Hand-over after the visit to the robotics teaching lab

They need a seven-axis collaborative robot arm for their benches. Students program it, and researchers use the spare axis to move the elbow while the tool stays still. We expect to build about 40 a year. It is a premium product: cost matters less than clean looks and easy repair.

What they asked for:
- Payload 2 kg, with its centre of mass up to 100 mm in front of the tool face, held in any pose.
- At least 650 mm from shoulder axis to tool face.
- Joints that twist along the arm turn at least ±150°, and joints that bend it at least ±90°. Every joint reaches 80°/s.
- With the arm straight, everything from the elbow outward passes a 150 mm gap between two racks.
- Standing upright, it fits under a 1.4 m ceiling.
- The base stays within 220 mm square, supply plugs aside. The bench has four holes for M10 screws from below, on a 154 mm circle. The arm must lift off and return to the same place.
- Under 20 kg, so that one technician can carry it.
- Tool face to ISO 9409-1-31.5-4-M5, with power and data for the tool. They want to measure forces and moments there in all directions.
- No cables outside the arm, except a short one at the tool.
- People stand within reach. When stopped or without power, it must hold its load.

Their cabinet supplies 48 V DC, 600 W for the drives, with a CAN bus and a two-channel safety relay. The room is dry and heated, with some dust. Grease must not reach the samples.

We are a precision machining shop. There is no money for moulds or casting dies, and two fitters assemble everything by hand.

## Design

**What the shoulder has to lift**

The worst pose is the arm held out level. I take 312 mm from shoulder to elbow, 294 mm to the wrist and 153 mm to the tool face, so the reach is 759 mm. The payload then hangs at 0.859 m and asks 2 × 9.81 × 0.859 = 17 N m. The arm beyond the shoulder is about 8.3 kg at a mean 0.35 m, which adds 28 N m. J2 needs 45 N m to hold still.

The same sum gives about 20 N m at the elbow and 6 N m at the wrist. With the next joint bent square, the roll joints J3 and J5 see these loads too. Weight puts no torque on J1. The stretched arm has about 3 kg m² of inertia, and reaching 90°/s in 0.2 s takes 24 N m.

Strain wave gears suit this: 100:1 or 120:1 in one stage, without backlash, and with a hole through the middle. I count 75% of the motor's torque as passing, capped by the gear:

- J1: 0.9 × 100 × 0.75 = 67.5 N m, but the size 20 gear allows 52. I rate it 50.
- J2: 0.85 × 1.5 × 100 × 0.75 = 96 N m, same gear, so 50 against 45.
- J3: 0.39 × 120 × 0.75 = 35 N m. Size 17 allows 31, so 30 against 20.
- J4: 0.33 × 1.5 × 100 × 0.75 = 37 N m, also 30 against 20.
- J5 and J7: 0.14 × 100 × 0.75 = 10.5 N m. Size 14 allows 10, against 6 at J5.
- J6: 0.33 × 1.2 × 100 × 0.75 = 30 N m, capped at 10 against 6.

J2 has only 5 N m to spare, so mass far out on the arm counts.

**Seven axes through a 150 mm gap**

Roll and pitch joints alternate, with all roll axes on one line when the arm is straight, so the elbow can swing while the tool stays still. At each pitch joint I can use a fork or put the two links side by side. The hollow reducer has its own output bearing and takes the tilting load alone, so a second fork arm would add width without need. The links are one-sided. J1's peak tilts J2's bearing with 105 N m, still to be set against its maker's limit.

The gap decides where the pitch motors go. At the elbow the reducer's input ends 49 mm from the centre plane. A motor behind it, 59 mm long with brake and encoder, would end at 108 mm. Link 4 needs 68 mm on the other side, so the elbow would be 176 mm wide. Even J3's flat motor, 38 mm long, makes 155 mm before any cover. So the motor lies beside the reducer, in a box on the link, and drives it by a toothed belt. The elbow is then 68 + 68 = 136 mm wide, and the belt adds a ratio of 1.5. At J2's peak of 105 N m the 9 mm belt pulls 0.93 / 0.0153 = 61 N.

The roll joints could take housed units as well. These weigh 1.0 kg in size 17 and 0.70 kg in size 14. A bare gear set with a crossed roller bearing weighs 0.23 and 0.12 kg. Allowing 0.1 kg for the rings that I must turn for each, housed units at J3, J5 and J7 would add about 6 N m at the shoulder, more than J2 has left. They are also 84 and 74 mm across, wider than the 80, 72 and 66 mm collars. So J3, J5 and J7 are cartridges of my own, with the roller bearing round the flexible cup to save length. J1 sits in a 150 mm base and keeps a housed unit.

The bearings must survive a push at the tool. With the elbow bent square, an oblique push can bring J2, J3 and J4 to their peaks together. J3's bearing then takes 91 N m, 193 N across and 157 N along: 2 × 91 / 0.058 + 193 + 0.44 × 157 = 3.4 kN, against 7.2 kN static. For J5 with the wrist bent square and J4, J5 and J6 at their peaks, 67 N m, 258 N and 229 N give 3.3 kN against only 2.7 kN. So such a push can overload J5's bearing.

**Links, covers and the base**

Six different link shapes at 40 a year don't pay for castings, and we have no dies. I mill them from 6061 blocks, mostly with 3 mm walls. 91 N m in link 3's 80 × 74 mm collar is a nominal 7 MPa. But J3's peak twists link 2's open arm with roughly 3 × 70,000 / (206 × 3²) = 113 MPa in shear, and 6061 yields near 140. Its corners and held ends must be worked out, and its floor thickened if they need it. Each pitch reducer screws to an 8 mm floor. Covers and motor caps carry nothing, so they are printed in PA12 and painted, without a mould.

Round drive parts are turned: 6061 for housings, 7075 round the roller bearings, C45 for small shafts. Their bearing seats come from the lathe. A dowel clocks each housed reducer. Its body seat is 0.08 mm over size, so pilot and dowel go in together.

The pitch joints need hard stops. At 110° link 2 would leave 20 mm to link 1's motor box, and at 120° link 4 would leave about 3 mm to link 3's, which crushes a finger. ISO 13854 asks 25 mm for one. So J2 stops at 103°, where 79 cos 13° − 24 sin 13° − 46 = 25.6 mm are left, and J4 and J6 stop at 93°. Up to there the round heads of links 4 and 6 turn past the boxes at 63 − 48 = 15 mm and 58 − 38 = 20 mm, and these gaps hardly narrow. The stops are arcs 6 mm wide, milled on the links' inner faces round the reducer, where the links are only 4 to 7 mm apart. At J2's peak they meet with 105 / 0.0512 = 2.1 kN on 34 mm², about 61 MPa. The controller's limits lie 2° before them.

The base plate is 194 mm square, with four M10 threads for the bench. The foot above it locates on two 6 mm dowels and is held by four M8 screws, so the arm comes off and returns to its place. J1's drive and link 1 put the shoulder at 411 mm.

**Wires through turning joints**

With all amplifiers in the cabinet, twelve motor phases would have to pass J3 alone, besides the encoders. Instead each joint has a servo board inside the arm: one on a hatch under the base and two on a bent steel tray in each of links 2, 4 and 6. One 4.5 mm trunk with power, stop line and CAN runs through J1 to J6. In J5 it has a tube of 5.5 mm bore, which keeps it off the rotor.

A 2.5 mm lead passes J7. It first lies in 4.5 loose turns in a cup, so ±170° is spread over about 0.6 m. It feeds a bought six-axis force sensor, which passes power and data on to the tool cable.

The relay opens two rails, one for the bridges and one for brakes and gate drivers. The brakes are spring-applied and close without power. J2's holds 0.8 × 1.5 × 100 = 120 N m. The tightest is J5's, 10 N m against 6.

**Putting it together**

Motors and the cartridges' fixed halves are built on the bench. J1 goes into the base, then the links are stacked upward, with the trunk threaded before each joint closes. Couplings in links 1, 3 and 5 let links come apart without rewiring. The pitch motors slide in slots to tighten their belts, and each cap comes off with motor and belt in place. The covers go on last, after the zeros are set with a straightedge along the milled flanks.

**Check against the brief**

- Payload: narrowest at J2, 45 of 50 N m with the estimated masses, but without the new brakes at J4 and J6. To be checked with their weight. Motor heating is to be tested.
- Reach: met, 759 mm against 650.
- Travel: met, ±170° in roll against ±150°, ±101° at J2 and ±91° at J4 and J6 against ±90°. At J5 the trunk twists on only about 0.23 m. A longer free length has to be worked out, and its life in twist is to be tested.
- Speed: set to 90 to 180°/s, which asks up to 3,000 rpm of the motors. To be tested under load.
- Gap: 136 mm as drawn, but open until J4's new brake is shown to fit. Ceiling: met, about 1.23 of 1.4 m with the tool cable's loop.
- Base and bench screws: met, 194 of 220 mm, and four M10 on 154 mm. Return to place: two dowels; repeatability to be tested.
- Mass: my sum of the pieces is 17.2 kg, under 20; to be weighed.
- Tool face, tool supply and force measurement: provided. A tool needs holes for the pin and the cable. Sensor accuracy is to be tested.
- Outside cables: met along the arm, only the tool's. The cabinet's two leads plug into the base.
- Holding without power: missed when a belt breaks. The brakes' ratings are enough, but the pitch brakes sit on the motor side of the belts, so a broken belt frees that joint. Arm and load would fall on whoever stands below, so before release J2, J4 and J6 need hollow brakes on their reducers' input shafts instead, and a sensor at the joint itself to close them, as the motor's encoder would not see the fall. Whether J4's fits into the 14 mm that the gap leaves, and what the change adds at J2, has to be worked out. The model doesn't have these brakes and sensors yet.
- Power: all joints at rated torque and full speed take 367 / 0.75 = 489 W at the motor shafts, before copper losses. To be tested.
- Grease and dust: seals and foam rings are fitted; to be tested.
- Cost: not costed. The two fitters' hours for 40 a year are to be worked out too.

Some weak spots stay open. A hard oblique push can overload J5's roller bearing, so it needs a stronger one, or lower peaks at J4 to J6. The roll axes have no hard stop, so only the controller keeps the trunk from twisting too far. Each must get one. At J4 and J6 the heads pass the motor boxes with less than the 25 mm for a finger, so the boxes must move 10 and 5 mm away. What a run into a stop at full speed, 3 × 1.57² / 2 = 3.7 J at J2, does to the stops and gears has to be worked out, then tested. The open side arms are soft in twist, and their deflection must be measured. The screws on J5's and J7's outer races may only be tightened to 0.3 N m, or they distort the race. That gives 0.6 kN each, against 4 × 67 / (12 × 0.056) = 0.4 kN from the push. At J7's peak the sensor's screws slip and one dowel takes about 1 kN, so that peak must drop to 35 − 1,000 × 0.0158 = 19 N m. Changing J3's or J5's drive means drawing eight contacts from the trunk's socket; the lab must be asked whether that is easy enough. Contact forces on people must be measured before anyone works beside the arm unguarded.

design.py (build123d, millimetres) builds the pieces and their assembly, and ends with product, the parts list, where each made piece names the folder of its shop programs. Its other words: bodies: what moves as one, the first standing still; joins: how the copies of a body hold; joints: a tree, each at 0 in the pose drawn; couples: gears, screws, belts and cables; cables: drawn only; order: each copy with the way it comes from, and how far; show: about six seconds of the product at work; stands: false if it is held, hung or bolted down; mounted: what a wall, door or bench holds; yearly: how many are made in a year; spec: the ratings, loads, sizes and flows of such a product; drives: what moves each axis; tools: tool points with their payload; tolerances: datums, sizes and fits that matter, by piece. Part 1 of 4:

FILE: design.py
"""Seven-axis research arm for 2 kg: four coaxial roll drives and three belt-fed pitch drives in one-sided links."""
import math
from types import SimpleNamespace as Sizes

from build123d import *


# ------------------------------------------------------------------ axes
SHOULDER = 411  # floor to J2
UPPER_ARM = 312  # J2 to J4
FOREARM = 294  # J4 to J6
PAYLOAD = 2  # kg
# Torques are those of the motor through gears that pass on 75%, or the gear's own limit if that is less.
# swing is the controller's limit; the pitch joints meet their hard stops a little past it.
AXES = {
    "J1": Sizes(pose=13.5, swing=170, speed=90, rated=50, peak=105),
    "J2": Sizes(pose=-47.3, swing=101, speed=90, rated=50, peak=105),
    "J3": Sizes(pose=-2, swing=170, speed=120, rated=30, peak=70),
    "J4": Sizes(pose=88, swing=91, speed=120, rated=30, peak=70),
    "J5": Sizes(pose=-7, swing=170, speed=150, rated=10, peak=35),
    "J6": Sizes(pose=-45.4, swing=91, speed=150, rated=10, peak=35),
    "J7": Sizes(pose=0, swing=170, speed=180, rated=10, peak=35),
}

# ------------------------------------------------------------------ fits and screws
FIT = 0.03  # comes off the diameter of a pilot or a bonded shaft
PLUG = 0.08  # comes off a hub or a drive that slides into a link
PRESS = 0.012  # interference of a large bearing's turning ring
LIGHT_PRESS = 0.004  # of a small bearing on its shaft, k5
SLIP = 0.008  # a rotor bearing's seat is so much over size, H6: the outer ring slides in it
PIN_PRESS, PIN_PLAY = 0.02, 0.02  # a dowel's hole is reamed so much under in the piece that holds it, and so much over in the other
PIN_POSITION = 0.025  # zone for a pilot and the dowel's hole beside it, where both meet a bought unit
BOND = 0.05  # glue gap on the diameter of a stator's bore
LEAD = 0.4  # lead-in chamfer
FLAT = 0.4  # depth of the driving flat on every rotor shaft
WAVE = 0.9  # working height of the wave washer behind the second bearing of a rotor; it is 1.9 high when free
PILOT = 1.5  # height of the spigots that centre a brake on its motor, the encoder's reader in the brake, and a tube guide in the reader
SUNK = 0.3  # a countersunk head lies so far under its face
THREAD = {  # ISO metric: clearance hole, ISO 4762 head and key, ISO 10642 head and key; screws and nuts go in with thread locker
    2: Sizes(pitch=0.4, clear=2.4, head=3.8, key=1.5, cone=4.48, cone_key=1.3),
    2.5: Sizes(pitch=0.45, clear=2.9, head=4.5, key=2),
    3: Sizes(pitch=0.5, clear=3.4, head=5.5, key=2.5, cone=6.72, cone_key=2),
    4: Sizes(pitch=0.7, clear=4.5, head=7, key=3, cone=8.96, cone_key=2.5),
    5: Sizes(pitch=0.8, clear=5.5, head=8.5, key=4),
    8: Sizes(pitch=1.25, clear=9, head=13, key=6),
}
WASHER = {3: (3.2, 7, 0.5), 4: (4.3, 9, 0.8), 8: (8.4, 16, 1.6)}  # ISO 7089: bore, outside, thickness

# Hollow strain wave units: z = 0 is the flange's seat, the output looks up, the input down.
UNIT_20 = Sizes(size=20, ratio=100, torque=52, od=95, flange=8, pcd=84, screws=12, body=74, depth=25.5, out=19, low=-31.5,
                bore=21, shaft=26, out_d=62, out_pcd=46, out_screws=8, out_m=4, in_d=34, in_pcd=27.5, grams=(938, 276, 120))
UNIT_17 = Sizes(size=17, ratio=100, torque=31, od=84, flange=7, pcd=74, screws=12, body=64, depth=28.5, out=20, low=-35.5,
                bore=19, shaft=24, out_d=54, out_pcd=40, out_screws=12, out_m=3, in_d=32, in_pcd=25.5, grams=(680, 200, 120))
UNIT_14 = Sizes(size=14, ratio=100, torque=10, od=74, flange=7, pcd=64, screws=8, body=54, depth=26, out=19, low=-32.5,
                bore=14, shaft=18, out_d=45, out_pcd=34, out_screws=8, out_m=3, in_d=27, in_pcd=20.5, grams=(483, 142, 74))
UNIT_SUNK = 3.2  # counterbores in a unit's flange
UNIT_PLAY = Sizes(body=0.08, output=0.05)  # seats are so much over a unit's body, and the base hub over J1's output: the dowel goes in too
UNIT_PIN = Sizes(d=3, long=10, pressed=5)  # clocks a unit's flange, and the link on its output
# Strain wave cup sets: z = 0 is the circular spline's seat, the cup stands above it.
CUP_17 = Sizes(size=17, ratio=120, torque=31, od=60, width=6.5, pcd=54, screws=12, start=15, teeth_d=43.2, cup=21.4,
               boss=27.2, boss_pcd=19, m=5, grams=(75, 30, 45))
CUP_14 = Sizes(size=14, ratio=100, torque=10, od=50, width=6, pcd=44, screws=6, start=0, teeth_d=35.6, cup=18.5,
               boss=23, boss_pcd=17, m=4, grams=(45, 18, 27))
CUP_BORE, CUP_BOSS = 11, 2.4  # bore and thickness of a cup's boss; the larger set is ordered with its bore opened to this
# Frameless 48 V motors: z = 0 is the stack's lower face; turns is the height of the end windings.
MOTOR_70 = Sizes(od=70, stack=12, inside=51, bore=42, turns=2.5, torque=0.9, grams=(175, 55))
MOTOR_50 = Sizes(od=50, stack=30, inside=29, bore=17, turns=2.5, torque=0.85, grams=(245, 85))
MOTOR_48 = Sizes(od=48, stack=14, inside=28, bore=17, turns=2, torque=0.39, grams=(115, 36))
MOTOR_38_LONG = Sizes(od=38, stack=20, inside=24, bore=17, turns=2.5, torque=0.33, grams=(95, 28))
MOTOR_38 = Sizes(od=38, stack=8, inside=22, bore=12, turns=2, torque=0.14, grams=(48, 14))
# Spring-applied 24 V brakes hang below z = 0, with a centring recess in each face; their screws are as long as they are, and reach in by grip.
BRAKE_76 = Sizes(od=76, long=16, bore=40, hub=46, pilot=60, pcd=69, m=3, grip=5, torque=1.2, grams=(232, 38))
BRAKE_46 = Sizes(od=46, long=16, bore=8, hub=14, pilot=22, pcd=38, m=2.5, grip=4, torque=0.8, grams=(129, 10))
BRAKE_40 = Sizes(od=40, long=10, bore=15, hub=19, pilot=26, pcd=34, m=2.5, grip=3, torque=0.3, grams=(58, 5))
BRAKE_36 = Sizes(od=36, long=12, bore=8, hub=14, pilot=22, pcd=29, m=2.5, grip=4.5, torque=0.3, grams=(62, 6))
BRAKE_30 = Sizes(od=30, long=10, bore=10, hub=12.6, pilot=19, pcd=24, m=2, grip=3.7, torque=0.1, grams=(33, 2))
BRAKE_HUB = PILOT + 0.6  # a brake's hub begins so far below z = 0, where the shaft's flat ends
# Absolute encoders stand out below z = 0, from the recess in the brake's back; they count turns without a battery.
ENCODER_62 = Sizes(od=62, ring=48, bore=40, pcd=55.5, sunk=3.7, grams=(10, 14))
ENCODER_28_HOLLOW = Sizes(od=28, ring=18.5, bore=15, pcd=23.5, sunk=0, grams=(3, 2))
ENCODER_28 = Sizes(od=28, ring=14, bore=8, pcd=22, sunk=3.7, grams=(4, 3))
ENCODER_22 = Sizes(od=22, ring=12.5, bore=10, pcd=17.5, sunk=0, grams=(2, 1))
ENCODER_LONG, ENCODER_THREAD, ENCODER_GAP = 4.5, 4.5, 0.3
BEARING_6808 = Sizes(name="6808", bore=40, od=52, wide=7, grams=(19, 14))
BEARING_6702 = Sizes(name="6702", bore=15, od=21, wide=4, grams=(2, 1.4), washer=(17.8, 20.6), waves=4.5)
BEARING_6700 = Sizes(name="6700", bore=10, od=15, wide=4, grams=(1.2, 0.7), washer=(12.4, 14.6), waves=3.5)
BEARING_688 = Sizes(name="688", bore=8, od=16, wide=5, washer=(12.8, 15.6), waves=3.5)
FLANGED = Sizes(over=1.5, thick=0.8)  # F6702 and F6700: the flange's diameter over the outer ring's, and its width
ROLLERS_50 = Sizes(bore=50, od=66, wide=8, kind="sealed both sides, 7.2 kN static", grams=(42, 38))  # crossed roller bearings
ROLLERS_40 = Sizes(bore=40, od=51, wide=5, kind="open, 2.7 kN static", grams=(13, 13))
LIP_50, LIP_9, LIP_7 = (50, 58, 4), (9, 16, 3), (7, 11, 2)  # slim shaft seals: shaft, seat, width
BELT = Sizes(pitch=3, back=0.8, land=0.38, tooth=((0.35, 1.15), (0.65, 0.94), (0.88, 0.55), (1, 0)))  # HTD 3M
GROOVE = Sizes(d=2.1, deep=1.28, tip=0.3)  # HTD 3M pulley groove, and the radius at its mouth
PULLEY = Sizes(hub=18, hub_long=7.5, flange=1.2, play=1.3)  # bought motor pulleys
WEB = 4  # web of a pulley or rotor shaft on a unit's input

# ------------------------------------------------------------------ base
BASE_PLATE = Sizes(side=194, thick=14, corner=14,
                   window=136, bench=77)  # window, and M10 threads for the bench
FOOT_PLATE = Sizes(side=172, thick=12, corner=8, bolts=134, edge_holes=42,
                   well=126, floor=5, pilot=135, pilot_deep=2, pcd=142)  # well and screws of the foot ring
FOOT_PIN = Sizes(d=6, long=16, pressed=10, apart=156, y=40)  # the arm goes back on its base plate in the same place
HATCH = Sizes(d=100, opening=80, pcd=90, tie=-30)  # under the foot plate; the base's board comes out on it
BASE = Sizes(d=150, wall=3, seam=60, top=202, lid=13, neck=102, flare=2,
             rows=((69, 30), (86, 0), (156, 30), (189, 0)),  # rows of six screws: height, first angle
             inside=134, web=7, lid_pcd=112, lap=7)  # liners inside the tube
FOOT = BASE_PLATE.thick + FOOT_PLATE.thick
SOCKET = Sizes(thread=16, pitch=1.5, flange=20, face=4, tail=10, apart=24, height=17, flat=71)  # M12 sockets at the back
# J1 drive below the unit's seat
BASE_DRIVE = Sizes(unit=UNIT_20, motor=MOTOR_70, brake=BRAKE_76, encoder=ENCODER_62, bearing=BEARING_6808, od=78, flange=105,
                   flange_thick=5, pcd=98, stator=-50, bearing_at=-63, back=-65, hub_web=6, hub_rim=6)
# Foam dust rings in the roll seams, squeezed by 30%; inside and outside count from the collar's radius.
SEAL = Sizes(gap=1, rebate=0.4, inside=2.3, outside=0.3, thick=2)
# A cable sleeve is piloted in the web on a unit's output and screwed to it; pcd and collar count from the unit's bore.
SLEEVE = Sizes(pcd=6, collar=11.5, thick=2, m=2, screw=5, ledge=3.4, relief=3, gap=0.5, wall=1.5, play=0.4)

# ------------------------------------------------------------------ pitch motors
# z = 0 is the flange's seat; the pulley is above it, the stator, brake and encoder below.
LARGE_MOTOR = Sizes(name="Large", motor=MOTOR_50, brake=BRAKE_46, encoder=ENCODER_28, od=55, bell=60, bell_pcd=55.5,
                    flange=(74, 56), slots=(65, 42), m=4, screw=12, lead=23, notch=(25, 23.2))
SMALL_MOTOR = Sizes(name="Small", motor=MOTOR_38_LONG, brake=BRAKE_36, encoder=ENCODER_28, od=43, bell=48, bell_pcd=43.5,
                    flange=(61, 45), slots=(53, 34), m=3, screw=10, lead=18.5, notch=(19.5, 21.5))
CAN = Sizes(flange=5, bell=4.2, spigot=2, slide=3, stator_top=-2.5, room=4, back=7, shaft_end=30, shoulder=10, lead=4.5, notch=7)
BUSH = Sizes(bore=3, od=4.6, long=5)  # silicone, where a lead passes the end bell or the flange

# ------------------------------------------------------------------ roll drives
# z = 0 is the circular spline's seat; the output is above it, the motor below.
LARGE_ROLL = Sizes(name="Large roll", gear=CUP_17, motor=MOTOR_48, brake=BRAKE_40, encoder=ENCODER_28_HOLLOW, bearing=BEARING_6702,
                   rollers=ROLLERS_50, od=74, flange=6, pcd=68, m=3, pin=Sizes(d=3, long=10, pressed=5), plate=-34.6, tie=40,
                   lead=21.8, shaft_bore=11, tube=(9, 7.5), seal=LIP_9, cavity=45, ring_od=74, ring_pcd=70, ring_m=2, ring_screws=(18, 0), hub=6.5)
SMALL_ROLL = Sizes(name="Small roll", gear=CUP_14, motor=MOTOR_38, brake=BRAKE_30, encoder=ENCODER_22, bearing=BEARING_6700,
                   rollers=ROLLERS_40, od=61.5, flange=5, pcd=56.8, m=2.5, pin=Sizes(d=2.5, long=10, pressed=5), plate=-27.6, tie=32,
                   lead=16.8, shaft_bore=7.6, tube=(7, 5.5), seal=LIP_7, cavity=36.6, ring_od=60.5, ring_pcd=56, ring_m=2.5,
                   ring_screws=(12, 15), hub=4.5)
ROLL = Sizes(plate=3.8, spigot=1, wall=5, room=2.4, rim=3.2, rim_wall=1, flange=8.3, groove=(1, 2.4), cord=1, nut=3, nut_pitch=0.75,
             lip=1.3, clamp=3.5, socket=6, screws=8, lead=3.2, lead_angle=30, window=12)
# The screws between hub and bearing ring put their whole preload on the outer race, so they are tightened crosswise and in steps:
# the M2.5 of J5 and J7 to only 0.3 N m (0.6 kN), and the M2 of J3, which also carry its torque, to 0.5 N m (1.2 kN).
RACE_GAP = 0.2  # between hub and bearing ring, so that their screws clamp an outer race that is up to 0.12 narrow
# It clamps the flange of the rotor's locating bearing; diameters count from that bearing's.
RETAINER = Sizes(od=14, pcd=7, lap=1.4, over=1.5, gap=0.1, m=2, screw=5)
TUBE_NOSE = Sizes(angle=20, land=0.2)  # on the tail of a cable tube: it opens the seal's lip
HUB_REBATE = Sizes(d=65.6, deep=2.5)  # for the heads of the upper arm hub's screws
GUIDE = Sizes(flange=1.5, long=3.5, wall=1.3, journal=2, play=0.1, mouth=0.8)  # carries the tail of a cable tube, and covers its edge

# ------------------------------------------------------------------ links
# In a link, x runs across, y toward the tool and z toward its own cover; the origin is where its two axes cross.
WALL = 3
BLEND = 4
WAIST = 150  # radius between a head and its arm
BOSS = 3.5  # round the cover screws
FLOOR = 8  # under a pitch unit's flange
HEAD_WEB = 5  # on a pitch unit's output
PAD = 9  # flank at the tray's screws
# Links 1, 3 and 5: collar, motor box and side arm. rows: six screws each, height above the collar's end and first angle;
# ledge: what the collar stands on its hub with; cap_at: x of the cap's screws, and their distance from the box's top.
LINK_1 = Sizes(number=1, way=-1, head=55, half=51, length=159, corner=9, inner=17, outer=73, edge=6, collar=50, end=195, deck=143,
               box=32, box_top=79, box_seam=31, box_end=57, box_bevel=8, crown=16, bevel=23, tip=7, rows=((6.5, 0), (21.5, 30)),
               screws=((0, 50), (50, 0), (46, -54), (46, -110), (33, -154)),
               name="Shoulder", unit=UNIT_20, seat=19, can=LARGE_MOTOR, teeth=(48, 32), belt=114, wide=9, face=11.5,
               nook=7.5, room=29, socket=26, ledge=1, cap_screw=55, cap_at=(25, 7))  # drive and inside
LINK_3 = Sizes(number=3, way=-1, head=48, half=42, length=141, corner=9, inner=12, outer=55, edge=5, collar=40, end=171.5, deck=123,
               box=26.5, box_top=63, box_seam=22, box_end=43, box_bevel=7, crown=13, bevel=18, tip=7, rows=((7.5, 0), (19.5, 30)),
               screws=((0, 43), (43, 0), (37, -48), (37, -96), (28, -136)),
               name="Elbow", unit=UNIT_17, seat=13.5, can=SMALL_MOTOR, teeth=(42, 28), belt=97, wide=9, face=11.5,
               nook=5.5, room=23.5, socket=30.4, ledge=5.5, cap_screw=40, cap_at=(20, 6.5))  # drive and inside
LINK_5 = Sizes(number=5, way=-1, head=45, half=39.5, length=133, corner=8, inner=9, outer=46, edge=5, collar=36, end=164.5, deck=116,
               box=24.5, box_top=58, box_seam=18, box_end=36, box_bevel=6, crown=17, bevel=16, tip=7, rows=((6, 30), (17.5, 0)),
               screws=((0, 40), (40, 0), (34.5, -45), (34.5, -90), (26, -128)),
               name="Wrist", unit=UNIT_14, seat=12.5, can=SMALL_MOTOR, teeth=(36, 30), belt=91, wide=6, face=9.5,
               nook=5.5, room=22, socket=22.5, ledge=1, cap_screw=35, cap_at=(19, 6))  # drive and inside
BOX_CORNER = 2.5  # at the edges of a box's bevels
# Links 2, 4 and 6: side arm and collar. gusset: its half width at root and tip, and its height; flank: y and the two z of the screws in each side.
LINK_2 = Sizes(number=2, way=1, head=50, half=46, length=111, corner=5, inner=-10, outer=47, edge=5, collar=40, top=139.5, floor=95.5,
               gusset=(22, 13, 14), flare=5, crown=17, bevel=22, tip=20, flank=(80, 1, 33),
               screws=((25, -37.5), (43, 18), (41, 72), (24, 106)),
               below=LINK_1, roll=LARGE_ROLL, seat=143, nook=7.5, bed=3, boards=62)  # drive and inside
LINK_4 = Sizes(number=4, way=1, head=48, half=42, length=98, corner=5, inner=-6, outer=52, edge=5, collar=36, top=128.5, floor=82.5,
               gusset=(21, 13, 16), flare=12, crown=16, bevel=20, tip=26, flank=(65, 5, 38),
               screws=((23, -36.5), (42, 11), (37, 63), (22, 93)),
               below=LINK_3, roll=SMALL_ROLL, seat=112.5, nook=7.5, bed=3, boards=55.5)  # drive and inside
LINK_6 = Sizes(number=6, way=1, head=38, half=35, length=98, corner=2.5, inner=-5, outer=40, edge=4, collar=33, top=121.5, floor=81,
               gusset=(21, 13, 15.5), flare=12, crown=11, bevel=16, tip=20, flank=(67, 6, 28),
               screws=((18, -28), (33, 10), (30, 58), (18, 93)),
               below=LINK_5, roll=SMALL_ROLL, seat=111, nook=5.5, bed=2.5, boards=51)  # drive and inside
GUSSET = Sizes(corner=7, tip=3)
# Hard stops of the pitch joints: degrees past the swing, half angle of the upper link's arc, width, and play to flange and facing link.
STOP = Sizes(past=2, half=40, wide=6, play=0.7)
COVER = Sizes(skirt=2, round=4, recess=6.2,
              hole=3.8, wall=2.5, rim=9, lip=1.5, play=0.4)  # inside
# In links 1, 3 and 5 the trunk, the motor and its brake and encoder each part at a coupling of their own
COUPLING = Sizes(high=6.5, socket=17, plug=8, nose=7, latch=1.4)
COUPLINGS = {  # side by side; each plug passes the bore of the smallest unit, behind its sleeve
    "Trunk": Sizes(x=0, wide=11, kind="Nano-Fit 2.5, 2 x 4 ways, 8 A a way", grams=(1.6, 1.2)),
    "Motor": Sizes(x=-8.5, wide=6, kind="Nano-Fit 2.5, 2 x 2 ways, 8 A a way", grams=(0.9, 0.6)),
    "Feedback": Sizes(x=8.5, wide=6, kind="1.5 pitch, 2 x 3 ways, 2 A a way", grams=(0.8, 0.5)),
}
BED = sum(pair.wide for pair in COUPLINGS.values())
# A trough over belt and pulleys carries the couplings on a bed, and the cables are tied to it on either side.
GUARD = Sizes(gap=1, wall=1.5, inside=27.4, rim=2, kerb={"Shoulder": 9, "Elbow": 6, "Wrist": 5}, apron=4.5, round=4, keel=(14, 45, 7), wing=2,
              rib_gap=2, column=26, foot=4, screws=16, dip=3, ramp=5, ties=40, slot=(3.2, 1.6), neck=2.5)
STRAP = Sizes(wide=2.5, thick=1, hole=3.2)
TRUNK, STUB, LEAD_D = 4.5, 3, 2.5  # diameters of the trunk, of its branch to a board, and of the leads to motor, brake and encoder

# ------------------------------------------------------------------ boards and tip
BOARD = Sizes(wide=44, long=46, thick=1.6, corner=2, holes=(37, 30), hole=3.2, stack=12)
PLUGS = {"trunk": (0, -19), "motor": (10, -19), "feedback": (-10, -19)}  # on a board
PEGS = Sizes(d=1.7, apart=5, y=-19.8)  # of the two Nano-Fit plugs
TRAY = Sizes(thick=1.2, radius=1.2, gap=1.3, ear=12, edge=4, notch=26, clinch=4.2, post=20, play=0.15)
# On trays 4 and 6 the trunk is strapped to a sloping saddle, which aims it at the roll axis, clear of the sheet.
SADDLE = Sizes(before=4.5, high=7, slope=30, bed=8, round=1, base=1.5, notch=3, screws=(16, -6), ear=7.4, post=4, roof=1.3)
# The lead through J7 takes up that joint's twist in a service loop, which lies loose in a cup in the head of link 6.
LOOP_CUP = Sizes(y=-6.5, bore=34, wall=1.5, floor=24.8, lip=5, turns=4.5, pitch=2.7, window=4.5, legs=49, leg=9.5, foot=4,
                 tab=(8, 17), tie=14)
SENSOR = Sizes(d=45, high=9.5, neck=38, neck_high=2.5,
               pcd=31.5, sunk=5, pilot=12, pilot_high=1.5, socket=(3.5, -2))  # screws, pilots and socket
SENSOR_PLUG = Sizes(d=4.8, top=0.5, body=7, boot=5)  # moulded on its lead; it passes J7's tube and guide
SENSOR_PIN = Sizes(d=3, long=8, pressed=4.5, angles=(22.5, 157.5))  # two holes in each face; the first takes a dowel
TOOL = Sizes(d=40, high=9.5,
             pcd=31.5, thread=5, recess=20, recess_deep=4, pin=5, pin_deep=5, pin_long=8, sunk=3.3)  # ISO 9409-1-31.5-4-M5, face
# Under the floor of the flange's recess, a nut squeezes a rubber boot round the tool cable.
GLAND = Sizes(m=8, pitch=0.75, core=7.25, sunk=0.2, thread=2.8, nose=1.2, slot=(2, 0.8), boot=(7.2, 4), squeeze=0.4, hole=4.2,
              shoulder=1)
TOOL_CABLE = 3.5
# Its spare length stands in a tied loop: x and z from the wrist, and for each tie its lean.
LOOP = ((0, 148), (0, 158), (2.5, 172), (5.5, 187), (9, 201), (17, 208), (29, 201), (39, 178), (42, 157), (37, 146), (26, 151), (15, 167),
        (9, 186.5), (11.5, 198), (18, 204.5), (30, 204))
TIES = ((7.2, 187, 5), (17.5, 206.3, 72))


# ================================================================== helpers
UP = (Align.CENTER, Align.CENTER, Align.MIN)
DOWN = (Align.CENTER, Align.CENTER, Align.MAX)
FLIP = Rot(180, 0, 0)
ALONG = Rot(-90, 0, 0)  # lays z along a link's roll axis
ROLL_PLANE = Plane((0, 0, 0), (0, 0, -1), (1, 0, 0))  # for sections about that axis


def section(*corners, plane=Plane.XZ, ease=chamfer):
    """Half section of a round piece, from corners (radius, height); a third number eases that corner."""
    with BuildSketch() as half:
        Polygon(*[corner[:2] for corner in corners], align=None)
        for radius, height, size in (corner for corner in corners if len(corner) == 3):
            ease(half.vertices().sort_by_distance((radius, height, 0))[0], size)
    return plane * half.sketch


def ring(pcd, count, z, start=0, under=False):
    """Places on a bolt circle; under: for screws that come from below."""
    return [Rot(0, 0, start + 360 * k / count) * Pos(pcd / 2, 0, z) * (FLIP if under else Pos()) for k in range(count)]


def radial(radius, z, start):
    """Six places round a cylinder, looking outward."""
    return [Rot(0, 0, start + 60 * k) * Pos(radius, 0, z) * Rot(0, 90, 0) for k in range(6)]


def corners(across, along, z, y=0):
    return [Pos(i * across / 2, y + j * along / 2, z) for i in (1, -1) for j in (1, -1)]


def lowered(places, depth):
    return [place * Pos(0, 0, -depth) for place in places]


def holes(places, d, depth):
    with Locations(*places):
        Cylinder(d / 2, depth, align=DOWN, mode=Mode.SUBTRACT)


def pin_seats(places, pin, through=None):
    """Reamed holes that dowels are pressed into: blind, or through a wall so thick."""
    holes(places, pin.d - PIN_PRESS, through or pin.pressed + 0.5)


def counterbores(places, m, depth, sunk):
    holes(places, THREAD[m].clear, depth)
    holes(places, THREAD[m].head + 0.5, sunk)


def countersinks(places, m, depth):
    mouth, hole = THREAD[m].cone / 2 + SUNK, THREAD[m].clear / 2
    with BuildPart() as cutter:
        revolve(section((0, -depth), (hole, -depth), (hole, hole - mouth), (mouth + 0.1, 0.1), (0, 0.1)), Axis.Z)
    with Locations(*places):
        add(cutter.part, mode=Mode.SUBTRACT)


def flat_bore(d):
    """Bore that a shaft drives by its flat."""
    with BuildSketch() as bore:
        Circle(d / 2)
        split(bisect_by=Plane.YZ.offset(d / 2 - FLAT), keep=Keep.BOTTOM)
    return bore.sketch


def shaft_flat(d, low, high):
    with Locations((d / 2 - FLAT - FIT / 2, 0, low)):
        Box(d, d, high - low, align=(Align.MIN, Align.CENTER, Align.MIN), mode=Mode.SUBTRACT)


def outline(s, inset=0, length=None, corner=None):
    """A side arm seen from its cover: round head, waist and straight flanks."""
    head, half, waist = s.head - inset, s.half - inset, WAIST + inset
    length = s.way * (s.length - inset if length is None else length)
    corner = s.corner if corner is None else corner
    run = s.way * math.sqrt((head + waist) ** 2 - (half + waist) ** 2)
    x, y = (half + waist) * head / (head + waist), run * head / (head + waist)
    with BuildSketch() as arm:
        with BuildLine():
            ThreePointArc((-x, y), (0, -s.way * head), (x, y))
            for side in (1, -1):
                RadiusArc((side * x, y), (side * half, run), side * s.way * waist)
            Polyline((half, run), (half, length), (-half, length), (-half, run))
        make_face()
        if corner:
            fillet(arm.vertices().filter_by_position(Axis.Y, length - 0.1, length + 0.1), corner)
    return arm.sketch


def level(z, sketch):
    return Plane.XY.offset(z) * sketch


def hollow_edges(part):
    """Edges at which two faces meet in an inside corner."""
    beside = {}
    for face in part.faces():
        for edge in face.edges():
            beside.setdefault(edge, []).append(face)
    found = []
    for edge, faces in beside.items():
        if len(faces) == 2:
            a, b = (face.normal_at(edge @ 0.5) for face in faces)
            if a.dot(b) < 0.9995 and part.is_inside(edge @ 0.5 + (a - b).normalized() * 0.05):
                found.append(edge)
    return found


# ================================================================== standard parts
def key_socket(z, across, depth):
    with BuildSketch(Plane.XY.offset(z)) as socket:
        RegularPolygon(across / 2, 6, major_radius=False)
    extrude(socket.sketch, amount=-depth, mode=Mode.SUBTRACT)


def make_cap_screw(m, length):
    head = THREAD[m].head / 2
    with BuildPart() as screw:
        revolve(section((0, -length), (m / 2, -length, m / 10), (m / 2, 0), (head, 0), (head, m, m / 10), (0, m)), Axis.Z)
        key_socket(m, THREAD[m].key, m / 2)
    return screw.part


def make_sunk_screw(m, length):
    head = THREAD[m].cone / 2
    with BuildPart() as screw:
        revolve(section((0, -length), (m / 2, -length, m / 10), (m / 2, m / 2 - head), (head, 0), (0, 0)), Axis.Z)
        key_socket(0, THREAD[m].cone_key, m / 2.5)
    return screw.part


def make_set_screw():
    with BuildPart() as screw:
        revolve(section((0, -4), (2, -4, 0.45), (2, 0), (0, 0)), Axis.Z)
        key_socket(0, 2, 1.5)
    return screw.part


def plain_tube(bore, outside, low, high, edge=0):
    with BuildPart() as tube:
        revolve(section((bore / 2, low), (outside / 2, low), (outside / 2, high), (bore / 2, high)), Axis.Z)
        if edge:
            chamfer(tube.edges().filter_by(GeomType.CIRCLE), edge)
    return tube.part


def make_washer(m):
    bore, outside, thick = WASHER[m]
    return plain_tube(bore, outside, 0, thick)


def make_insert():
    return plain_tube(3, 4, -4, 0)


def make_clinch_standoff(long):
    return plain_tube(3, TRAY.clinch, 0, long)


def make_clinch_nut():
    with BuildPart() as nut:
        revolve(section((1.5, -0.9), (TRAY.clinch / 2, -0.9), (TRAY.clinch / 2, 0), (3.15, 0), (3.15, 1.5), (1.5, 1.5)), Axis.Z)
    return nut.part


def make_standoff():
    with BuildPart() as post:
        revolve(section((0, -6), (1.5, -6, 0.3), (1.5, -0.75), (1.175, -0.75), (1.175, 0), (3.245, 0, 0.44), (3.245, BOARD.stack, 0.44),
                        (0, BOARD.stack)), Axis.Z)
        with BuildSketch():
            RegularPolygon(2.75, 6, major_radius=False, rotation=30)
        extrude(amount=BOARD.stack, both=True, mode=Mode.INTERSECT)
        holes([Pos(0, 0, BOARD.stack)], 3, 6)
    return post.part


def make_cable_tie():
    with BuildPart() as tie:  # round the two strands of the loop at the tip
        with BuildSketch():
            SlotCenterToCenter(TOOL_CABLE, TOOL_CABLE + 1.6)
            with Locations((0, -TOOL_CABLE / 2 - 1)):
                Rectangle(3, 2)
            SlotCenterToCenter(TOOL_CABLE, TOOL_CABLE, mode=Mode.SUBTRACT)
        extrude(amount=1.1, both=True)
    return tie.part


def make_o_ring(r):
    with BuildPart() as cord:
        Torus((r.gear.od - ROLL.cord) / 2, ROLL.cord / 2)
    return cord.part


def make_dowel(d, long):
    with BuildPart() as pin:
        Cylinder(d / 2, long, align=UP)
        chamfer(pin.edges().filter_by(GeomType.CIRCLE), d / 10)
    return pin.part


def make_wave_washer(b):
    return plain_tube(*b.washer, 0, WAVE)  # the room that its waves take


def make_lip_seal(shaft, seat, wide):
    """The air side lies on z = 0; the lip is drawn 0.1 into its shaft, and slopes away to both sides."""
    inside, outside, deep, edge = shaft / 2, seat / 2, (seat - shaft) / 2, 0.6 * wide
    with BuildPart() as seal:
        revolve(section((inside + 0.3, 0), (outside, 0), (outside, wide), (outside - 0.3 * deep, wide), (outside - 0.3 * deep, 0.3 * wide),
                        (inside + 0.45 * deep, 0.3 * wide), (inside + 0.35 * deep, edge + 0.4), (inside + 0.3, edge + 0.4), (inside - 0.1, edge),
                        (inside - 0.1, edge - 0.1 * wide)), Axis.Z)
    return seal.part


def make_lead_bush():
    return plain_tube(BUSH.bore, BUSH.od, -BUSH.long, 0)


def make_cable_boot():
    outside, long = GLAND.boot
    return plain_tube(TOOL_CABLE, outside, 0, long)  # as it is before the nut squeezes it


def coupling_seam():
    return (COUPLING.socket - COUPLING.plug) / 2


def make_coupling_socket(name):
    c, wide = COUPLING, COUPLINGS[name].wide
    with BuildPart() as socket:
        with Locations((0, coupling_seam(), c.high / 2)):
            Box(wide, c.socket, c.high, align=(Align.CENTER, Align.MAX, Align.CENTER))
            Box(wide - 1.6, c.nose, c.high - 1.6, align=(Align.CENTER, Align.MAX, Align.CENTER), mode=Mode.SUBTRACT)
    return socket.part


def make_coupling_plug(name):
    c, wide = COUPLING, COUPLINGS[name].wide
    with BuildPart() as plug_body:
        with Locations((0, coupling_seam(), c.high / 2)):
            Box(wide - 0.6, c.plug, c.high, align=(Align.CENTER, Align.MIN, Align.CENTER))
            Box(wide - 1.7, 2 * c.nose - 0.4, c.high - 1.7)
        with Locations((0, coupling_seam() + 2.5, c.high)):
            Box(3.5, c.plug + 2, c.latch, align=UP)
    return plug_body.part


def strap_round(*half):
    """A tie strap round these corners and their mirror image; without its lock"""
    with BuildPart() as strap:
        with BuildSketch(Plane.XZ):
            inside = Polygon(*half, *[(-x, z) for x, z in half[::-1]], align=None)
            offset(amount=STRAP.thick)
            add(inside, mode=Mode.SUBTRACT)
        extrude(amount=STRAP.wide / 2, both=True)
    return strap.part


def make_coupling_strap():
    return strap_round((GUARD.keel[0] / 2, -GUARD.neck), (BED / 2, -GUARD.wing), (BED / 2, COUPLING.high))


def make_bundle_strap():
    return strap_round((BED / 2, -GUARD.neck), (BED / 2, 0), (COUPLINGS["Feedback"].x + 0.7, LEAD_D), (TRUNK / 6, TRUNK))


def cable_strap(d, thick):
    """Round one cable and the floor that it lies on."""
    return strap_round((d / 2, -thick), (d / 2, 0.7 * d), (0.2 * d, d))


def make_trunk_strap():
    return cable_strap(TRUNK, TRAY.thick)


def make_lead_strap():
    return cable_strap(LEAD_D, LOOP_CUP.wall)


def strap_holes(place):
    return [place * hole for hole in ring(2 * STRAP.hole, 2, 0)]


def make_socket(pins):
    with BuildPart() as socket:
        revolve(section((0, -SOCKET.tail), (SOCKET.thread / 2, -SOCKET.tail, 0.8), (SOCKET.thread / 2, 0), (SOCKET.flange / 2, 0),
                        (SOCKET.flange / 2, SOCKET.face, 0.4), (6, SOCKET.face), (6, -5), (4.2, -5), (4.2, 3.5), (0, 3.5)), Axis.Z)
        holes(ring(5.5, pins, 3.5), 1.2, 8)
        with Locations((0, 4.2, -5)):  # keyway of the coding
            Box(0.9, 0.7, 9, align=UP, mode=Mode.SUBTRACT)
    return socket.part


def race(b):
    """Radius over a ball bearing's inner ring."""
    return b.bore / 2 + (b.od - b.bore) / 6


def ball_row(b, play):
    """The row of balls is a ridge in the outer ring that runs in the inner ring's groove"""
    land, middle, ball = race(b) + 2 * play, b.wide / 2, (b.od - b.bore) / 12
    return (land, middle - ball), (race(b) - ball + play, middle), (land, middle + ball)


def make_bearing_inner(b):
    with BuildPart() as inner:
        revolve(section((b.bore / 2, 0, 0.15), (race(b), 0, 0.15), *ball_row(b, 0), (race(b), b.wide, 0.15), (b.bore / 2, b.wide, 0.15)), Axis.Z)
    return inner.part


def make_bearing_outer(b):
    land = race(b) + 0.2
    with BuildPart() as outer:
        revolve(section((b.od / 2, 0, 0.15), (b.od / 2, b.wide, 0.15), (land, b.wide, 0.15), *ball_row(b, 0.1)[::-1], (land, 0, 0.15)), Axis.Z)
    return outer.part


def make_flanged_outer(b):
    with BuildPart() as outer:
        add(make_bearing_outer(b))
        add(plain_tube(b.od - 1, b.od + FLANGED.over, b.wide - FLANGED.thick, b.wide))
    return outer.part


def roller_track(b):
    return (b.bore + b.od) / 4


def make_rollers_inner(b):
    track, middle = roller_track(b), b.wide / 2
    with BuildPart() as inner:  # the row of rollers is the ridge
        revolve(section((b.bore / 2, 0, 0.2), (track - 0.25, 0), (track - 0.25, middle - 1.4), (track + 1.15, middle),
                        (track - 0.25, middle + 1.4), (track - 0.25, b.wide), (b.bore / 2, b.wide, 0.2)), Axis.Z)
    return inner.part


def make_rollers_outer(b):
    track, middle = roller_track(b), b.wide / 2
    with BuildPart() as outer:
        revolve(section((b.od / 2, 0, 0.2), (b.od / 2, b.wide, 0.2), (track + 0.25, b.wide), (track + 0.25, middle + 1.1),
                        (track + 1.35, middle), (track + 0.25, middle - 1.1), (track + 0.25, 0)), Axis.Z)
    return outer.part


# ================================================================== bought drive parts
def unit_bore(u):
    """Diameter of the seat for a unit's body."""
    return round(u.body + UNIT_PLAY.body, 2)


def unit_flange(u, z):
    return ring(u.pcd, u.screws, z)


def unit_output(u, z):
    return ring(u.out_pcd, u.out_screws, z)


def flange_pin(u, z):
    return ring(u.pcd, 1, z, 90 + 180 / u.screws)


def output_pin(u, z):
    return ring(u.out_pcd, 1, z, 180 / u.out_screws)


def unit_input(u, z, under=False):
    return ring(u.in_pcd, 6, z, under=under)


def make_unit_housing(u):
    body, shaft, output = u.body / 2, u.shaft / 2 + 0.45, u.out_d / 2 + 0.45
    with BuildPart() as housing:
        revolve(section((shaft, -u.depth), (body, -u.depth, 0.8), (body, 0), (u.od / 2, 0), (u.od / 2, u.flange, 0.4), (body, u.flange),
                        (body, u.out - 1, 0.8), (output, u.out - 1), (output, 2), (shaft, 2)), Axis.Z)
        counterbores(unit_flange(u, u.flange), 3, u.flange, UNIT_SUNK)
        holes(flange_pin(u, u.flange), UNIT_PIN.d + PIN_PLAY, u.flange)
    return housing.part


def make_unit_output(u):
    with BuildPart() as output:
        revolve(section((u.shaft / 2 + 0.45, 2.3), (u.out_d / 2, 2.3), (u.out_d / 2, u.out, 0.3), (u.shaft / 2 + 0.45, u.out)), Axis.Z)
        holes(unit_output(u, u.out), u.out_m, 6)
        pin_seats(output_pin(u, u.out), UNIT_PIN)
    return output.part


def make_unit_input(u):
    with BuildPart() as shaft:
        revolve(section((u.bore / 2, u.low), (u.in_d / 2, u.low, 0.3), (u.in_d / 2, -u.depth - 0.4), (u.shaft / 2, -u.depth - 0.4),
                        (u.shaft / 2, u.out + 1, 0.5), (u.bore / 2, u.out + 1)), Axis.Z)
        holes(unit_input(u, u.low, under=True), 3, WEB + 1)
    return shaft.part


def tie_screws(g, z, under=False):
    return ring(g.pcd, g.screws, z, g.start, under)


def cup_screws(g, z, under=False):
    return ring(g.boss_pcd, 6, z, under=under)


def make_circular_spline(g):
    with BuildPart() as spline:
        revolve(section((g.teeth_d / 2 + 0.3, -g.width), (g.od / 2, -g.width, 0.3), (g.od / 2, 0, 0.3), (g.teeth_d / 2 + 0.3, 0)), Axis.Z)
        holes(tie_screws(g, 0), 3.5, g.width)
    return spline.part


def make_flexspline(g):
    cup, rim, floor = g.teeth_d / 2, 0.5 - g.width, g.cup - CUP_BOSS
    with BuildPart() as spline:
        revolve(section((cup - 0.5, rim), (cup, rim), (cup, floor + 0.5), (g.boss / 2, floor + 0.5), (g.boss / 2, g.cup),
                        (CUP_BORE / 2, g.cup), (CUP_BORE / 2, floor), (cup - 0.5, floor)), Axis.Z)
        holes(cup_screws(g, g.cup), THREAD[g.m].clear, CUP_BOSS)
    return spline.part


def make_wave_generator(r):
    """Ordered with the rotor's bore, and with a seat for the seal that runs on the cable tube."""
    g, z, hub, (_, seat, wide) = r.gear, roll_levels(r), race(r.bearing), r.seal
    low, top, cam = z.upper_bearing + r.bearing.wide, z.tube_seal + wide, g.teeth_d / 2 - 0.7
    with BuildPart() as generator:
        revolve(section((0, low), (hub, low), (hub, 1 - g.width), (cam, 1 - g.width, 0.4), (cam, -0.5, 0.4), (hub + 2, -0.5),
                        (hub + 2, top), (seat / 2, top, 0.3), (seat / 2, z.tube_seal), (0, z.tube_seal)), Axis.Z)
        extrude(flat_bore(r.bearing.bore), amount=-low, both=True, mode=Mode.SUBTRACT)
    return generator.part


def make_stator(m):
    inside, outside = m.inside / 2, m.od / 2
    with BuildPart() as stator:
        revolve(section((inside, 0), (inside + 0.5, 0), (inside + 0.5, -m.turns, 0.8), (outside - 2, -m.turns, 0.8), (outside - 2, 0),
                        (outside, 0, 0.2), (outside, m.stack, 0.2), (outside - 2, m.stack), (outside - 2, m.stack + m.turns, 0.8),
                        (inside + 0.5, m.stack + m.turns, 0.8), (inside + 0.5, m.stack), (inside, m.stack)), Axis.Z)
    return stator.part


def make_rotor(m):
    return plain_tube(m.bore, m.inside - 1, 0, m.stack, 0.2)


def brake_screws(b, z):
    return ring(b.pcd, 3, z, 90, under=True)


def encoder_screws(e, z):
    return ring(e.pcd, 2, z, under=True)


def make_brake(drive):
    b, e = drive.brake, drive.encoder
    bore, front, back = b.hub / 2 + 0.3, -PILOT - 0.1, PILOT - b.long
    with BuildPart() as body:
        revolve(section((bore, back), (e.od / 2, back), (e.od / 2, -b.long, 0.3), (b.od / 2, -b.long, 0.3), (b.od / 2, -4), (b.od / 2 - 0.5, -4),
                        (b.od / 2 - 0.5, -2), (b.od / 2, -2), (b.od / 2, 0), (b.pilot / 2, 0, 0.3), (b.pilot / 2, front), (bore, front)), Axis.Z)
        holes(brake_screws(b, -b.long), THREAD[b.m].clear, b.long)
        holes(brake_screws(b, -b.long), THREAD[b.m].head + 0.3, b.grip)
        holes(encoder_screws(e, back), 2, ENCODER_THREAD)
    return body.part


def brake_pilot(b, z):
    """Corners of the spigot that a brake is centred on, from its tip to the face at z."""
    radius = (b.pilot - FIT) / 2
    return (radius, z - PILOT, 0.3), (radius, z)


def driven_ring(outside, bore, low, high):
    """The turning part of a brake or an encoder."""
    with BuildPart() as hub:
        with BuildSketch(Plane.XY.offset(low)):
            Circle(outside / 2)
            add(flat_bore(bore), mode=Mode.SUBTRACT)
        extrude(amount=high - low)
    return hub.part


def make_brake_hub(b):
    return driven_ring(b.hub, b.bore, PILOT + 0.5 - b.long, -BRAKE_HUB)


def make_encoder_ring(e):
    return driven_ring(e.ring, e.bore, PILOT + 0.5 - ENCODER_LONG, PILOT - 0.5)


def make_encoder(e):
    bore, outside = e.ring / 2 + ENCODER_GAP, (e.od - FIT) / 2
    with BuildPart() as reader:
        revolve(section((bore, -ENCODER_LONG), (outside, -ENCODER_LONG), (outside, PILOT, 0.2), (bore, PILOT)), Axis.Z)
        holes(encoder_screws(e, -ENCODER_LONG), THREAD[2].clear, ENCODER_LONG + PILOT)
        if e.sunk:
            holes(encoder_screws(e, -ENCODER_LONG), THREAD[2].head + 0.2, e.sunk)
    return reader.part


def sensor_screws(z):
    return ring(SENSOR.pcd, 4, z, 45)


def flange_screws(z):
    return ring(TOOL.pcd, 4, z, 180)[1:]  # the fourth place is the tool's pin


def sensor_holes(z, turn, under=False):
    """turn: 0 for the dowel holes toward the adapter, 180 for those toward the tool flange."""
    return [ring(SENSOR.pcd, 1, z, turn + angle, under)[0] for angle in SENSOR_PIN.angles]


def sensor_pin(z, turn, under=False):
    """The pilot centres the sensor, and one dowel clocks it."""
    return sensor_holes(z, turn, under)[:1]


def sensor_web():
    """Heights of the floors of the sensor's two recesses: its socket hangs from the lower, the tool cable rises from the upper."""
    return SENSOR.pilot_high + 0.5, SENSOR.high + gland_levels().tip - 0.5


def make_sensor():
    (low, high), (socket, end), pilot = sensor_web(), SENSOR.socket, SENSOR.pilot / 2
    with BuildPart() as sensor:
        revolve(section((0, end), (socket / 2, end, 0.3), (socket / 2, low), (pilot, low), (pilot, 0, 0.3), (SENSOR.neck / 2, 0),
                        (SENSOR.neck / 2, SENSOR.neck_high), (SENSOR.d / 2, SENSOR.neck_high, 0.6), (SENSOR.d / 2, SENSOR.high, 0.6),
                        (pilot, SENSOR.high, 0.3), (pilot, high), (0, high)), Axis.Z)
        counterbores(sensor_screws(SENSOR.high), 2.5, SENSOR.high, SENSOR.sunk)
        holes(flange_screws(SENSOR.high), 3, 6)
        holes(sensor_holes(0, 0, under=True) + sensor_holes(SENSOR.high, 180), SENSOR_PIN.d + PIN_PLAY, SENSOR_PIN.long - SENSOR_PIN.pressed + 0.5)
    return sensor.part


def make_sensor_plug():
    """Stands where it does on the sensor; without its key and latch"""
    p, (socket, end) = SENSOR_PLUG, SENSOR.socket
    with BuildPart() as plug_body:
        revolve(section((0, -p.body - p.boot), (LEAD_D / 2 + 0.4, -p.body - p.boot), (p.d / 2, -p.body), (p.d / 2, p.top), (socket / 2, p.top),
                        (socket / 2, end), (0, end)), Axis.Z)
    return plug_body.part


# ================================================================== belt stages
def pitch_radius(teeth):
    return teeth * BELT.pitch / math.tau


def groove_circle(teeth):
    return 2 * (pitch_radius(teeth) - BELT.land - GROOVE.deep) + GROOVE.d

def belt_stage(s):
    """Pitch radii, distance of the axes, and slant and length of the straight runs."""
    first, second = map(pitch_radius, s.teeth)
    slant = 0
    for _ in range(20):
        run = (s.belt * BELT.pitch - first * (math.pi + 2 * slant) - second * (math.pi - 2 * slant)) / 2
        slant = math.atan((first - second) / run)
    return Sizes(first=first, second=second, slant=slant, run=run, apart=run / math.cos(slant))


def on_belt(b, along, out):
    """The point so far along the belt from the reducer's pulley, and so far outside its pitch line."""
    turn, wrap = math.pi / 2 - b.slant, b.second * (math.pi - 2 * b.slant)
    if along < b.run:
        share, angle = along / b.run, turn
    elif along < b.run + wrap:
        share, angle = 1, turn - (along - b.run) / b.second
    elif along < 2 * b.run + wrap:
        share, angle = 2 - (along - wrap) / b.run, -turn
    else:
        share, angle = 0, -turn - (along - 2 * b.run - wrap) / b.first
    radius = b.first + share * (b.second - b.first) + out
    return share * b.apart + radius * math.cos(angle), radius * math.sin(angle)


def make_belt(s):
    b = belt_stage(s)
    tooth = [(-u, depth) for u, depth in BELT.tooth[::-1]] + list(BELT.tooth)
    wrap = b.second * (math.pi - 2 * b.slant)
    back = [on_belt(b, along, BELT.back) for along in (0, b.run, b.run + wrap, 2 * b.run + wrap)]
    with BuildPart() as belt:
        with BuildSketch():
            with BuildLine():
                Line(back[0], back[1])
                ThreePointArc(back[1], (b.apart + b.second + BELT.back, 0), back[2])
                Line(back[2], back[3])
                ThreePointArc(back[3], (-b.first - BELT.back, 0), back[0])
            make_face()
            Polygon(*[on_belt(b, (k + 0.5) * BELT.pitch + u, -BELT.land - depth) for k in range(s.belt) for u, depth in tooth][::-1],
                    align=None, mode=Mode.SUBTRACT)
        extrude(amount=s.wide / 2, both=True)
    return belt.part


def toothed(teeth):
    with BuildSketch() as wheel:
        Circle(pitch_radius(teeth) - BELT.land)
        with PolarLocations(groove_circle(teeth) / 2, teeth):
            Circle(GROOVE.d / 2, mode=Mode.SUBTRACT)
        fillet(wheel.vertices().filter_by(lambda corner: math.hypot(corner.X, corner.Y) > pitch_radius(teeth) - BELT.land - 0.01), GROOVE.tip)
    return wheel.sketch


def set_screws(z):
    return [Rot(0, 0, angle) * Pos(PULLEY.hub / 2, 0, z) * Rot(0, 90, 0) for angle in (0, 90)]


def make_motor_pulley(s):
    face, start = s.wide + PULLEY.play, PULLEY.hub_long + PULLEY.flange
    with BuildPart() as pulley:
        Cylinder(PULLEY.hub / 2, PULLEY.hub_long, align=UP)
        with Locations((0, 0, PULLEY.hub_long), (0, 0, start + face)):
            Cylinder(pitch_radius(s.teeth[1]) + 1.5, PULLEY.flange, align=UP)
        extrude(level(start, toothed(s.teeth[1])), amount=face)
        Hole(BEARING_688.bore / 2)
        holes(set_screws(PULLEY.hub_long / 2), 4, PULLEY.hub / 2 - 2)
    return pulley.part


def pulley_web(s):
    """Height of the web in a reducer's pulley, which begins 1 off the unit's body."""
    return -s.unit.low - s.unit.depth - 1


def reducer_pulley(s):
    u, web = s.unit, pulley_web(s)
    with BuildPart() as pulley:
        extrude(toothed(s.teeth[0]), amount=s.face)
        revolve(section((0, 0), (u.in_d / 2 + LEAD, 0), (u.in_d / 2, LEAD), (u.in_d / 2, web), (u.bore / 2, web), (u.bore / 2, s.face),
                        (0, s.face)), Axis.Z, mode=Mode.SUBTRACT)
        if s.face > web + WEB:  # room for the screws' heads
            holes([Pos(0, 0, s.face)], u.in_d, s.face - web - WEB)
        holes(unit_input(u, web + WEB), THREAD[3].clear, WEB)
    return pulley.part


def make_shoulder_pulley():
    return reducer_pulley(LINK_1)


def make_elbow_pulley():
    return reducer_pulley(LINK_3)


def make_wrist_pulley():
    return reducer_pulley(LINK_5)


def sleeve_screws(u, z):
    return ring(u.bore + SLEEVE.pcd, 3, z, 30)


def sleeve_seat(u, face, top):
    """Corners of the bore in a web, from its face on the unit: a relief for the input shaft, then the sleeve's pilot."""
    relief, edge = u.shaft / 2 + SLEEVE.relief, top - SLEEVE.ledge
    return (relief, face), (relief, edge), (u.bore / 2, edge), (u.bore / 2, top - LEAD), (u.bore / 2 + LEAD, top)


def sleeve_bore(u):
    return u.bore - 2 * (SLEEVE.gap + SLEEVE.wall)


def cable_sleeve(u, length):
    """Lines a unit's spinning bore; z = 0 is the seat of its collar."""
    bore, tube, pilot, collar = sleeve_bore(u) / 2, u.bore / 2 - SLEEVE.gap, (u.bore - PLUG) / 2, (u.bore + SLEEVE.collar) / 2
    with BuildPart() as sleeve:
        revolve(section((bore, -length, 0.9), (tube, -length, 0.3), (tube, -SLEEVE.ledge), (pilot, 0.8 - SLEEVE.ledge), (pilot, 0), (collar, 0),
                        (collar, SLEEVE.thick, 0.3), (bore, SLEEVE.thick, 1)), Axis.Z)
        holes(sleeve_screws(u, SLEEVE.thick), THREAD[SLEEVE.m].clear, SLEEVE.thick)
    return sleeve.part


def pitch_sleeve(s):
    return cable_sleeve(s.unit, HEAD_WEB + s.unit.out + guard_deck(s) - s.seat - 0.2)  # its tail runs in the guard's floor


def make_shoulder_sleeve():
    return pitch_sleeve(LINK_1)


def make_elbow_sleeve():
    return pitch_sleeve(LINK_3)


def make_wrist_sleeve():
    return pitch_sleeve(LINK_5)


# ================================================================== base
def corner_bolts(z):
    return corners(FOOT_PLATE.bolts, FOOT_PLATE.bolts, z)


def foot_pins(z, under=False):
    return [Pos(0, FOOT_PIN.y, 0) * place for place in ring(FOOT_PIN.apart, 2, z, under=under)]


def foot_screws(z):
    return ring(FOOT_PLATE.pcd, 6, z, under=True)


def board_screws(z, y=0):
    return corners(*BOARD.holes, z, y)


def hatch_screws(z):
    return ring(HATCH.pcd, 4, z, under=True)


def base_rows(radius, zero, rows=BASE.rows):
    return [place for height, start in rows for place in radial(radius, height - zero, start)]


def socket_places():
    return [Pos(side * SOCKET.apart / 2, SOCKET.flat, SOCKET.height) * ALONG for side in (1, -1)]


def make_base_plate():
    p = BASE_PLATE
    with BuildPart() as plate:
        with BuildSketch():
            RectangleRounded(p.side, p.side, p.corner)
        extrude(amount=p.thick)
        chamfer(plate.faces().sort_by(Axis.Z)[-1].edges(), 1)
        with BuildSketch():
            RectangleRounded(p.window, p.window, 40)
        extrude(amount=p.thick, mode=Mode.SUBTRACT)
        holes(corner_bolts(p.thick), 8, p.thick)
        holes(ring(2 * p.bench, 4, p.thick), 10, p.thick)
        pin_seats(foot_pins(p.thick), FOOT_PIN, p.thick)
    return plate.part


def make_foot_plate():
    p = FOOT_PLATE
    with BuildPart() as plate:
        with BuildSketch():
            RectangleRounded(p.side, p.side, p.corner)
        extrude(amount=p.thick)
        holes([Pos(0, 0, p.thick)], p.pilot, p.pilot_deep + 0.5)
        chamfer(plate.faces().sort_by(Axis.Z)[-1].edges(), 0.6)
        holes([Pos(0, 0, p.thick)], p.well, p.thick - p.floor)
        holes(corner_bolts(p.thick), THREAD[8].clear, p.thick)
        counterbores(foot_screws(0), 4, p.thick, 4.5)
        holes([Pos(0, 0, p.floor)], HATCH.opening, p.floor)
        holes(hatch_screws(0), 3, p.floor)
        holes(foot_pins(0, under=True), FOOT_PIN.d + PIN_PLAY, FOOT_PIN.long - FOOT_PIN.pressed + 1)
        holes([Rot(0, 0, 90 * k) * Pos(side * p.edge_holes / 2, p.side / 2, p.thick / 2) * ALONG for k in range(4) for side in (1, -1)], 4, 7)
    return plate.part


def hatch_tie():
    return Pos(HATCH.tie, 0, TRAY.thick)


def make_base_hatch():
    with BuildPart() as hatch:
        Cylinder(HATCH.d / 2, TRAY.thick, align=UP)
        holes(hatch_screws(0), THREAD[3].clear, TRAY.thick)
        holes(board_screws(TRAY.thick), TRAY.clinch, TRAY.thick)
        holes(strap_holes(hatch_tie()), STRAP.hole, TRAY.thick)
    return hatch.part


def make_foot_ring():
    outside, liner, inside = BASE.d / 2, BASE.d / 2 - BASE.wall - FIT, BASE.inside / 2
    seam, top, pilot = BASE.seam - FOOT, BASE.rows[1][0] + BASE.lap - FOOT, (FOOT_PLATE.pilot - 2 * FIT) / 2
    with BuildPart() as foot:
        revolve(section((inside - 1.5, -FOOT_PLATE.pilot_deep), (pilot, -FOOT_PLATE.pilot_deep, LEAD), (pilot, 0), (outside + BASE.flare, 0),
                        (outside + BASE.flare, 0.5), (outside, 0.5 + 2 * BASE.flare), (outside, seam, 0.3), (liner, seam), (liner, top, 0.8),
                        (inside, top, LEAD), (inside, 5), (inside - 1.5, 3.5)), Axis.Z)
        holes(foot_screws(0), 4, 8)
        holes(base_rows(liner, FOOT, BASE.rows[:2]), 4, 6)
        with Locations((0, SOCKET.flat, SOCKET.height)):  # flat for the sockets
            Box(BASE.d, BASE.d, SOCKET.flange + 2, align=(Align.CENTER, Align.MIN, Align.CENTER), mode=Mode.SUBTRACT)
        holes(socket_places(), SOCKET.thread, SOCKET.tail)
    return foot.part


def make_base_tube():
    outside, inside, length = BASE.d / 2, BASE.d / 2 - BASE.wall, BASE.top - BASE.seam
    with BuildPart() as tube:
        revolve(section((inside, 0, LEAD), (outside, 0, 0.3), (outside, length, 0.3), (inside, length, LEAD)), Axis.Z)
        countersinks(base_rows(outside, BASE.seam), 4, BASE.wall + 1)
    return tube.part


def lid_screws(z):
    return ring(BASE.lid_pcd, 3, z, 15, under=True)


def base_motor_screws(z):
    return ring(BASE_DRIVE.pcd, 6, z, 45, under=True)


def make_base_mount():
    u, liner, inside = BASE_DRIVE.unit, BASE.d / 2 - BASE.wall - FIT, BASE.inside / 2
    low, seat = BASE.rows[2][0] - BASE.lap - BASE.top, unit_bore(u) / 2
    with BuildPart() as mount:
        revolve(section((inside, low, LEAD), (liner, low, 0.8), (liner, 0, LEAD), (seat, 0, LEAD), (seat, -BASE.web),
                        (inside, -BASE.web)), Axis.Z)
        holes(unit_flange(u, 0), 3, BASE.web)
        pin_seats(flange_pin(u, 0), UNIT_PIN, BASE.web)
        holes(base_motor_screws(-BASE.web), 4, BASE.web)
        holes(lid_screws(-BASE.web), THREAD[3].clear, BASE.web)
        holes(base_rows(liner, BASE.top, BASE.rows[2:]), 4, 6)
    return mount.part


def make_base_lid():
    u, seat, top = BASE_DRIVE.unit, LINK_1.collar - SEAL.inside, BASE.lid - SEAL.rebate
    with BuildPart() as lid:
        revolve(section((u.od / 2 + 0.05, 0, LEAD), (BASE.d / 2, 0, 0.3), (BASE.d / 2, 1.5), (BASE.neck / 2, top), (seat, top), (seat, BASE.lid),
                        (seat - 3, BASE.lid), (seat - 3, u.flange + 0.5), (u.od / 2 + 0.05, u.flange + 0.5)), Axis.Z)
        holes(lid_screws(0), 3, 6)
    return lid.part


def dust_ring(s):
    return plain_tube(2 * (s.collar - SEAL.inside), 2 * (s.collar - SEAL.outside), 0, SEAL.thick)


def make_dust_ring_1():
    return dust_ring(LINK_1)


def make_dust_ring_3():
    return dust_ring(LINK_3)


def make_dust_ring_5():
    return dust_ring(LINK_5)
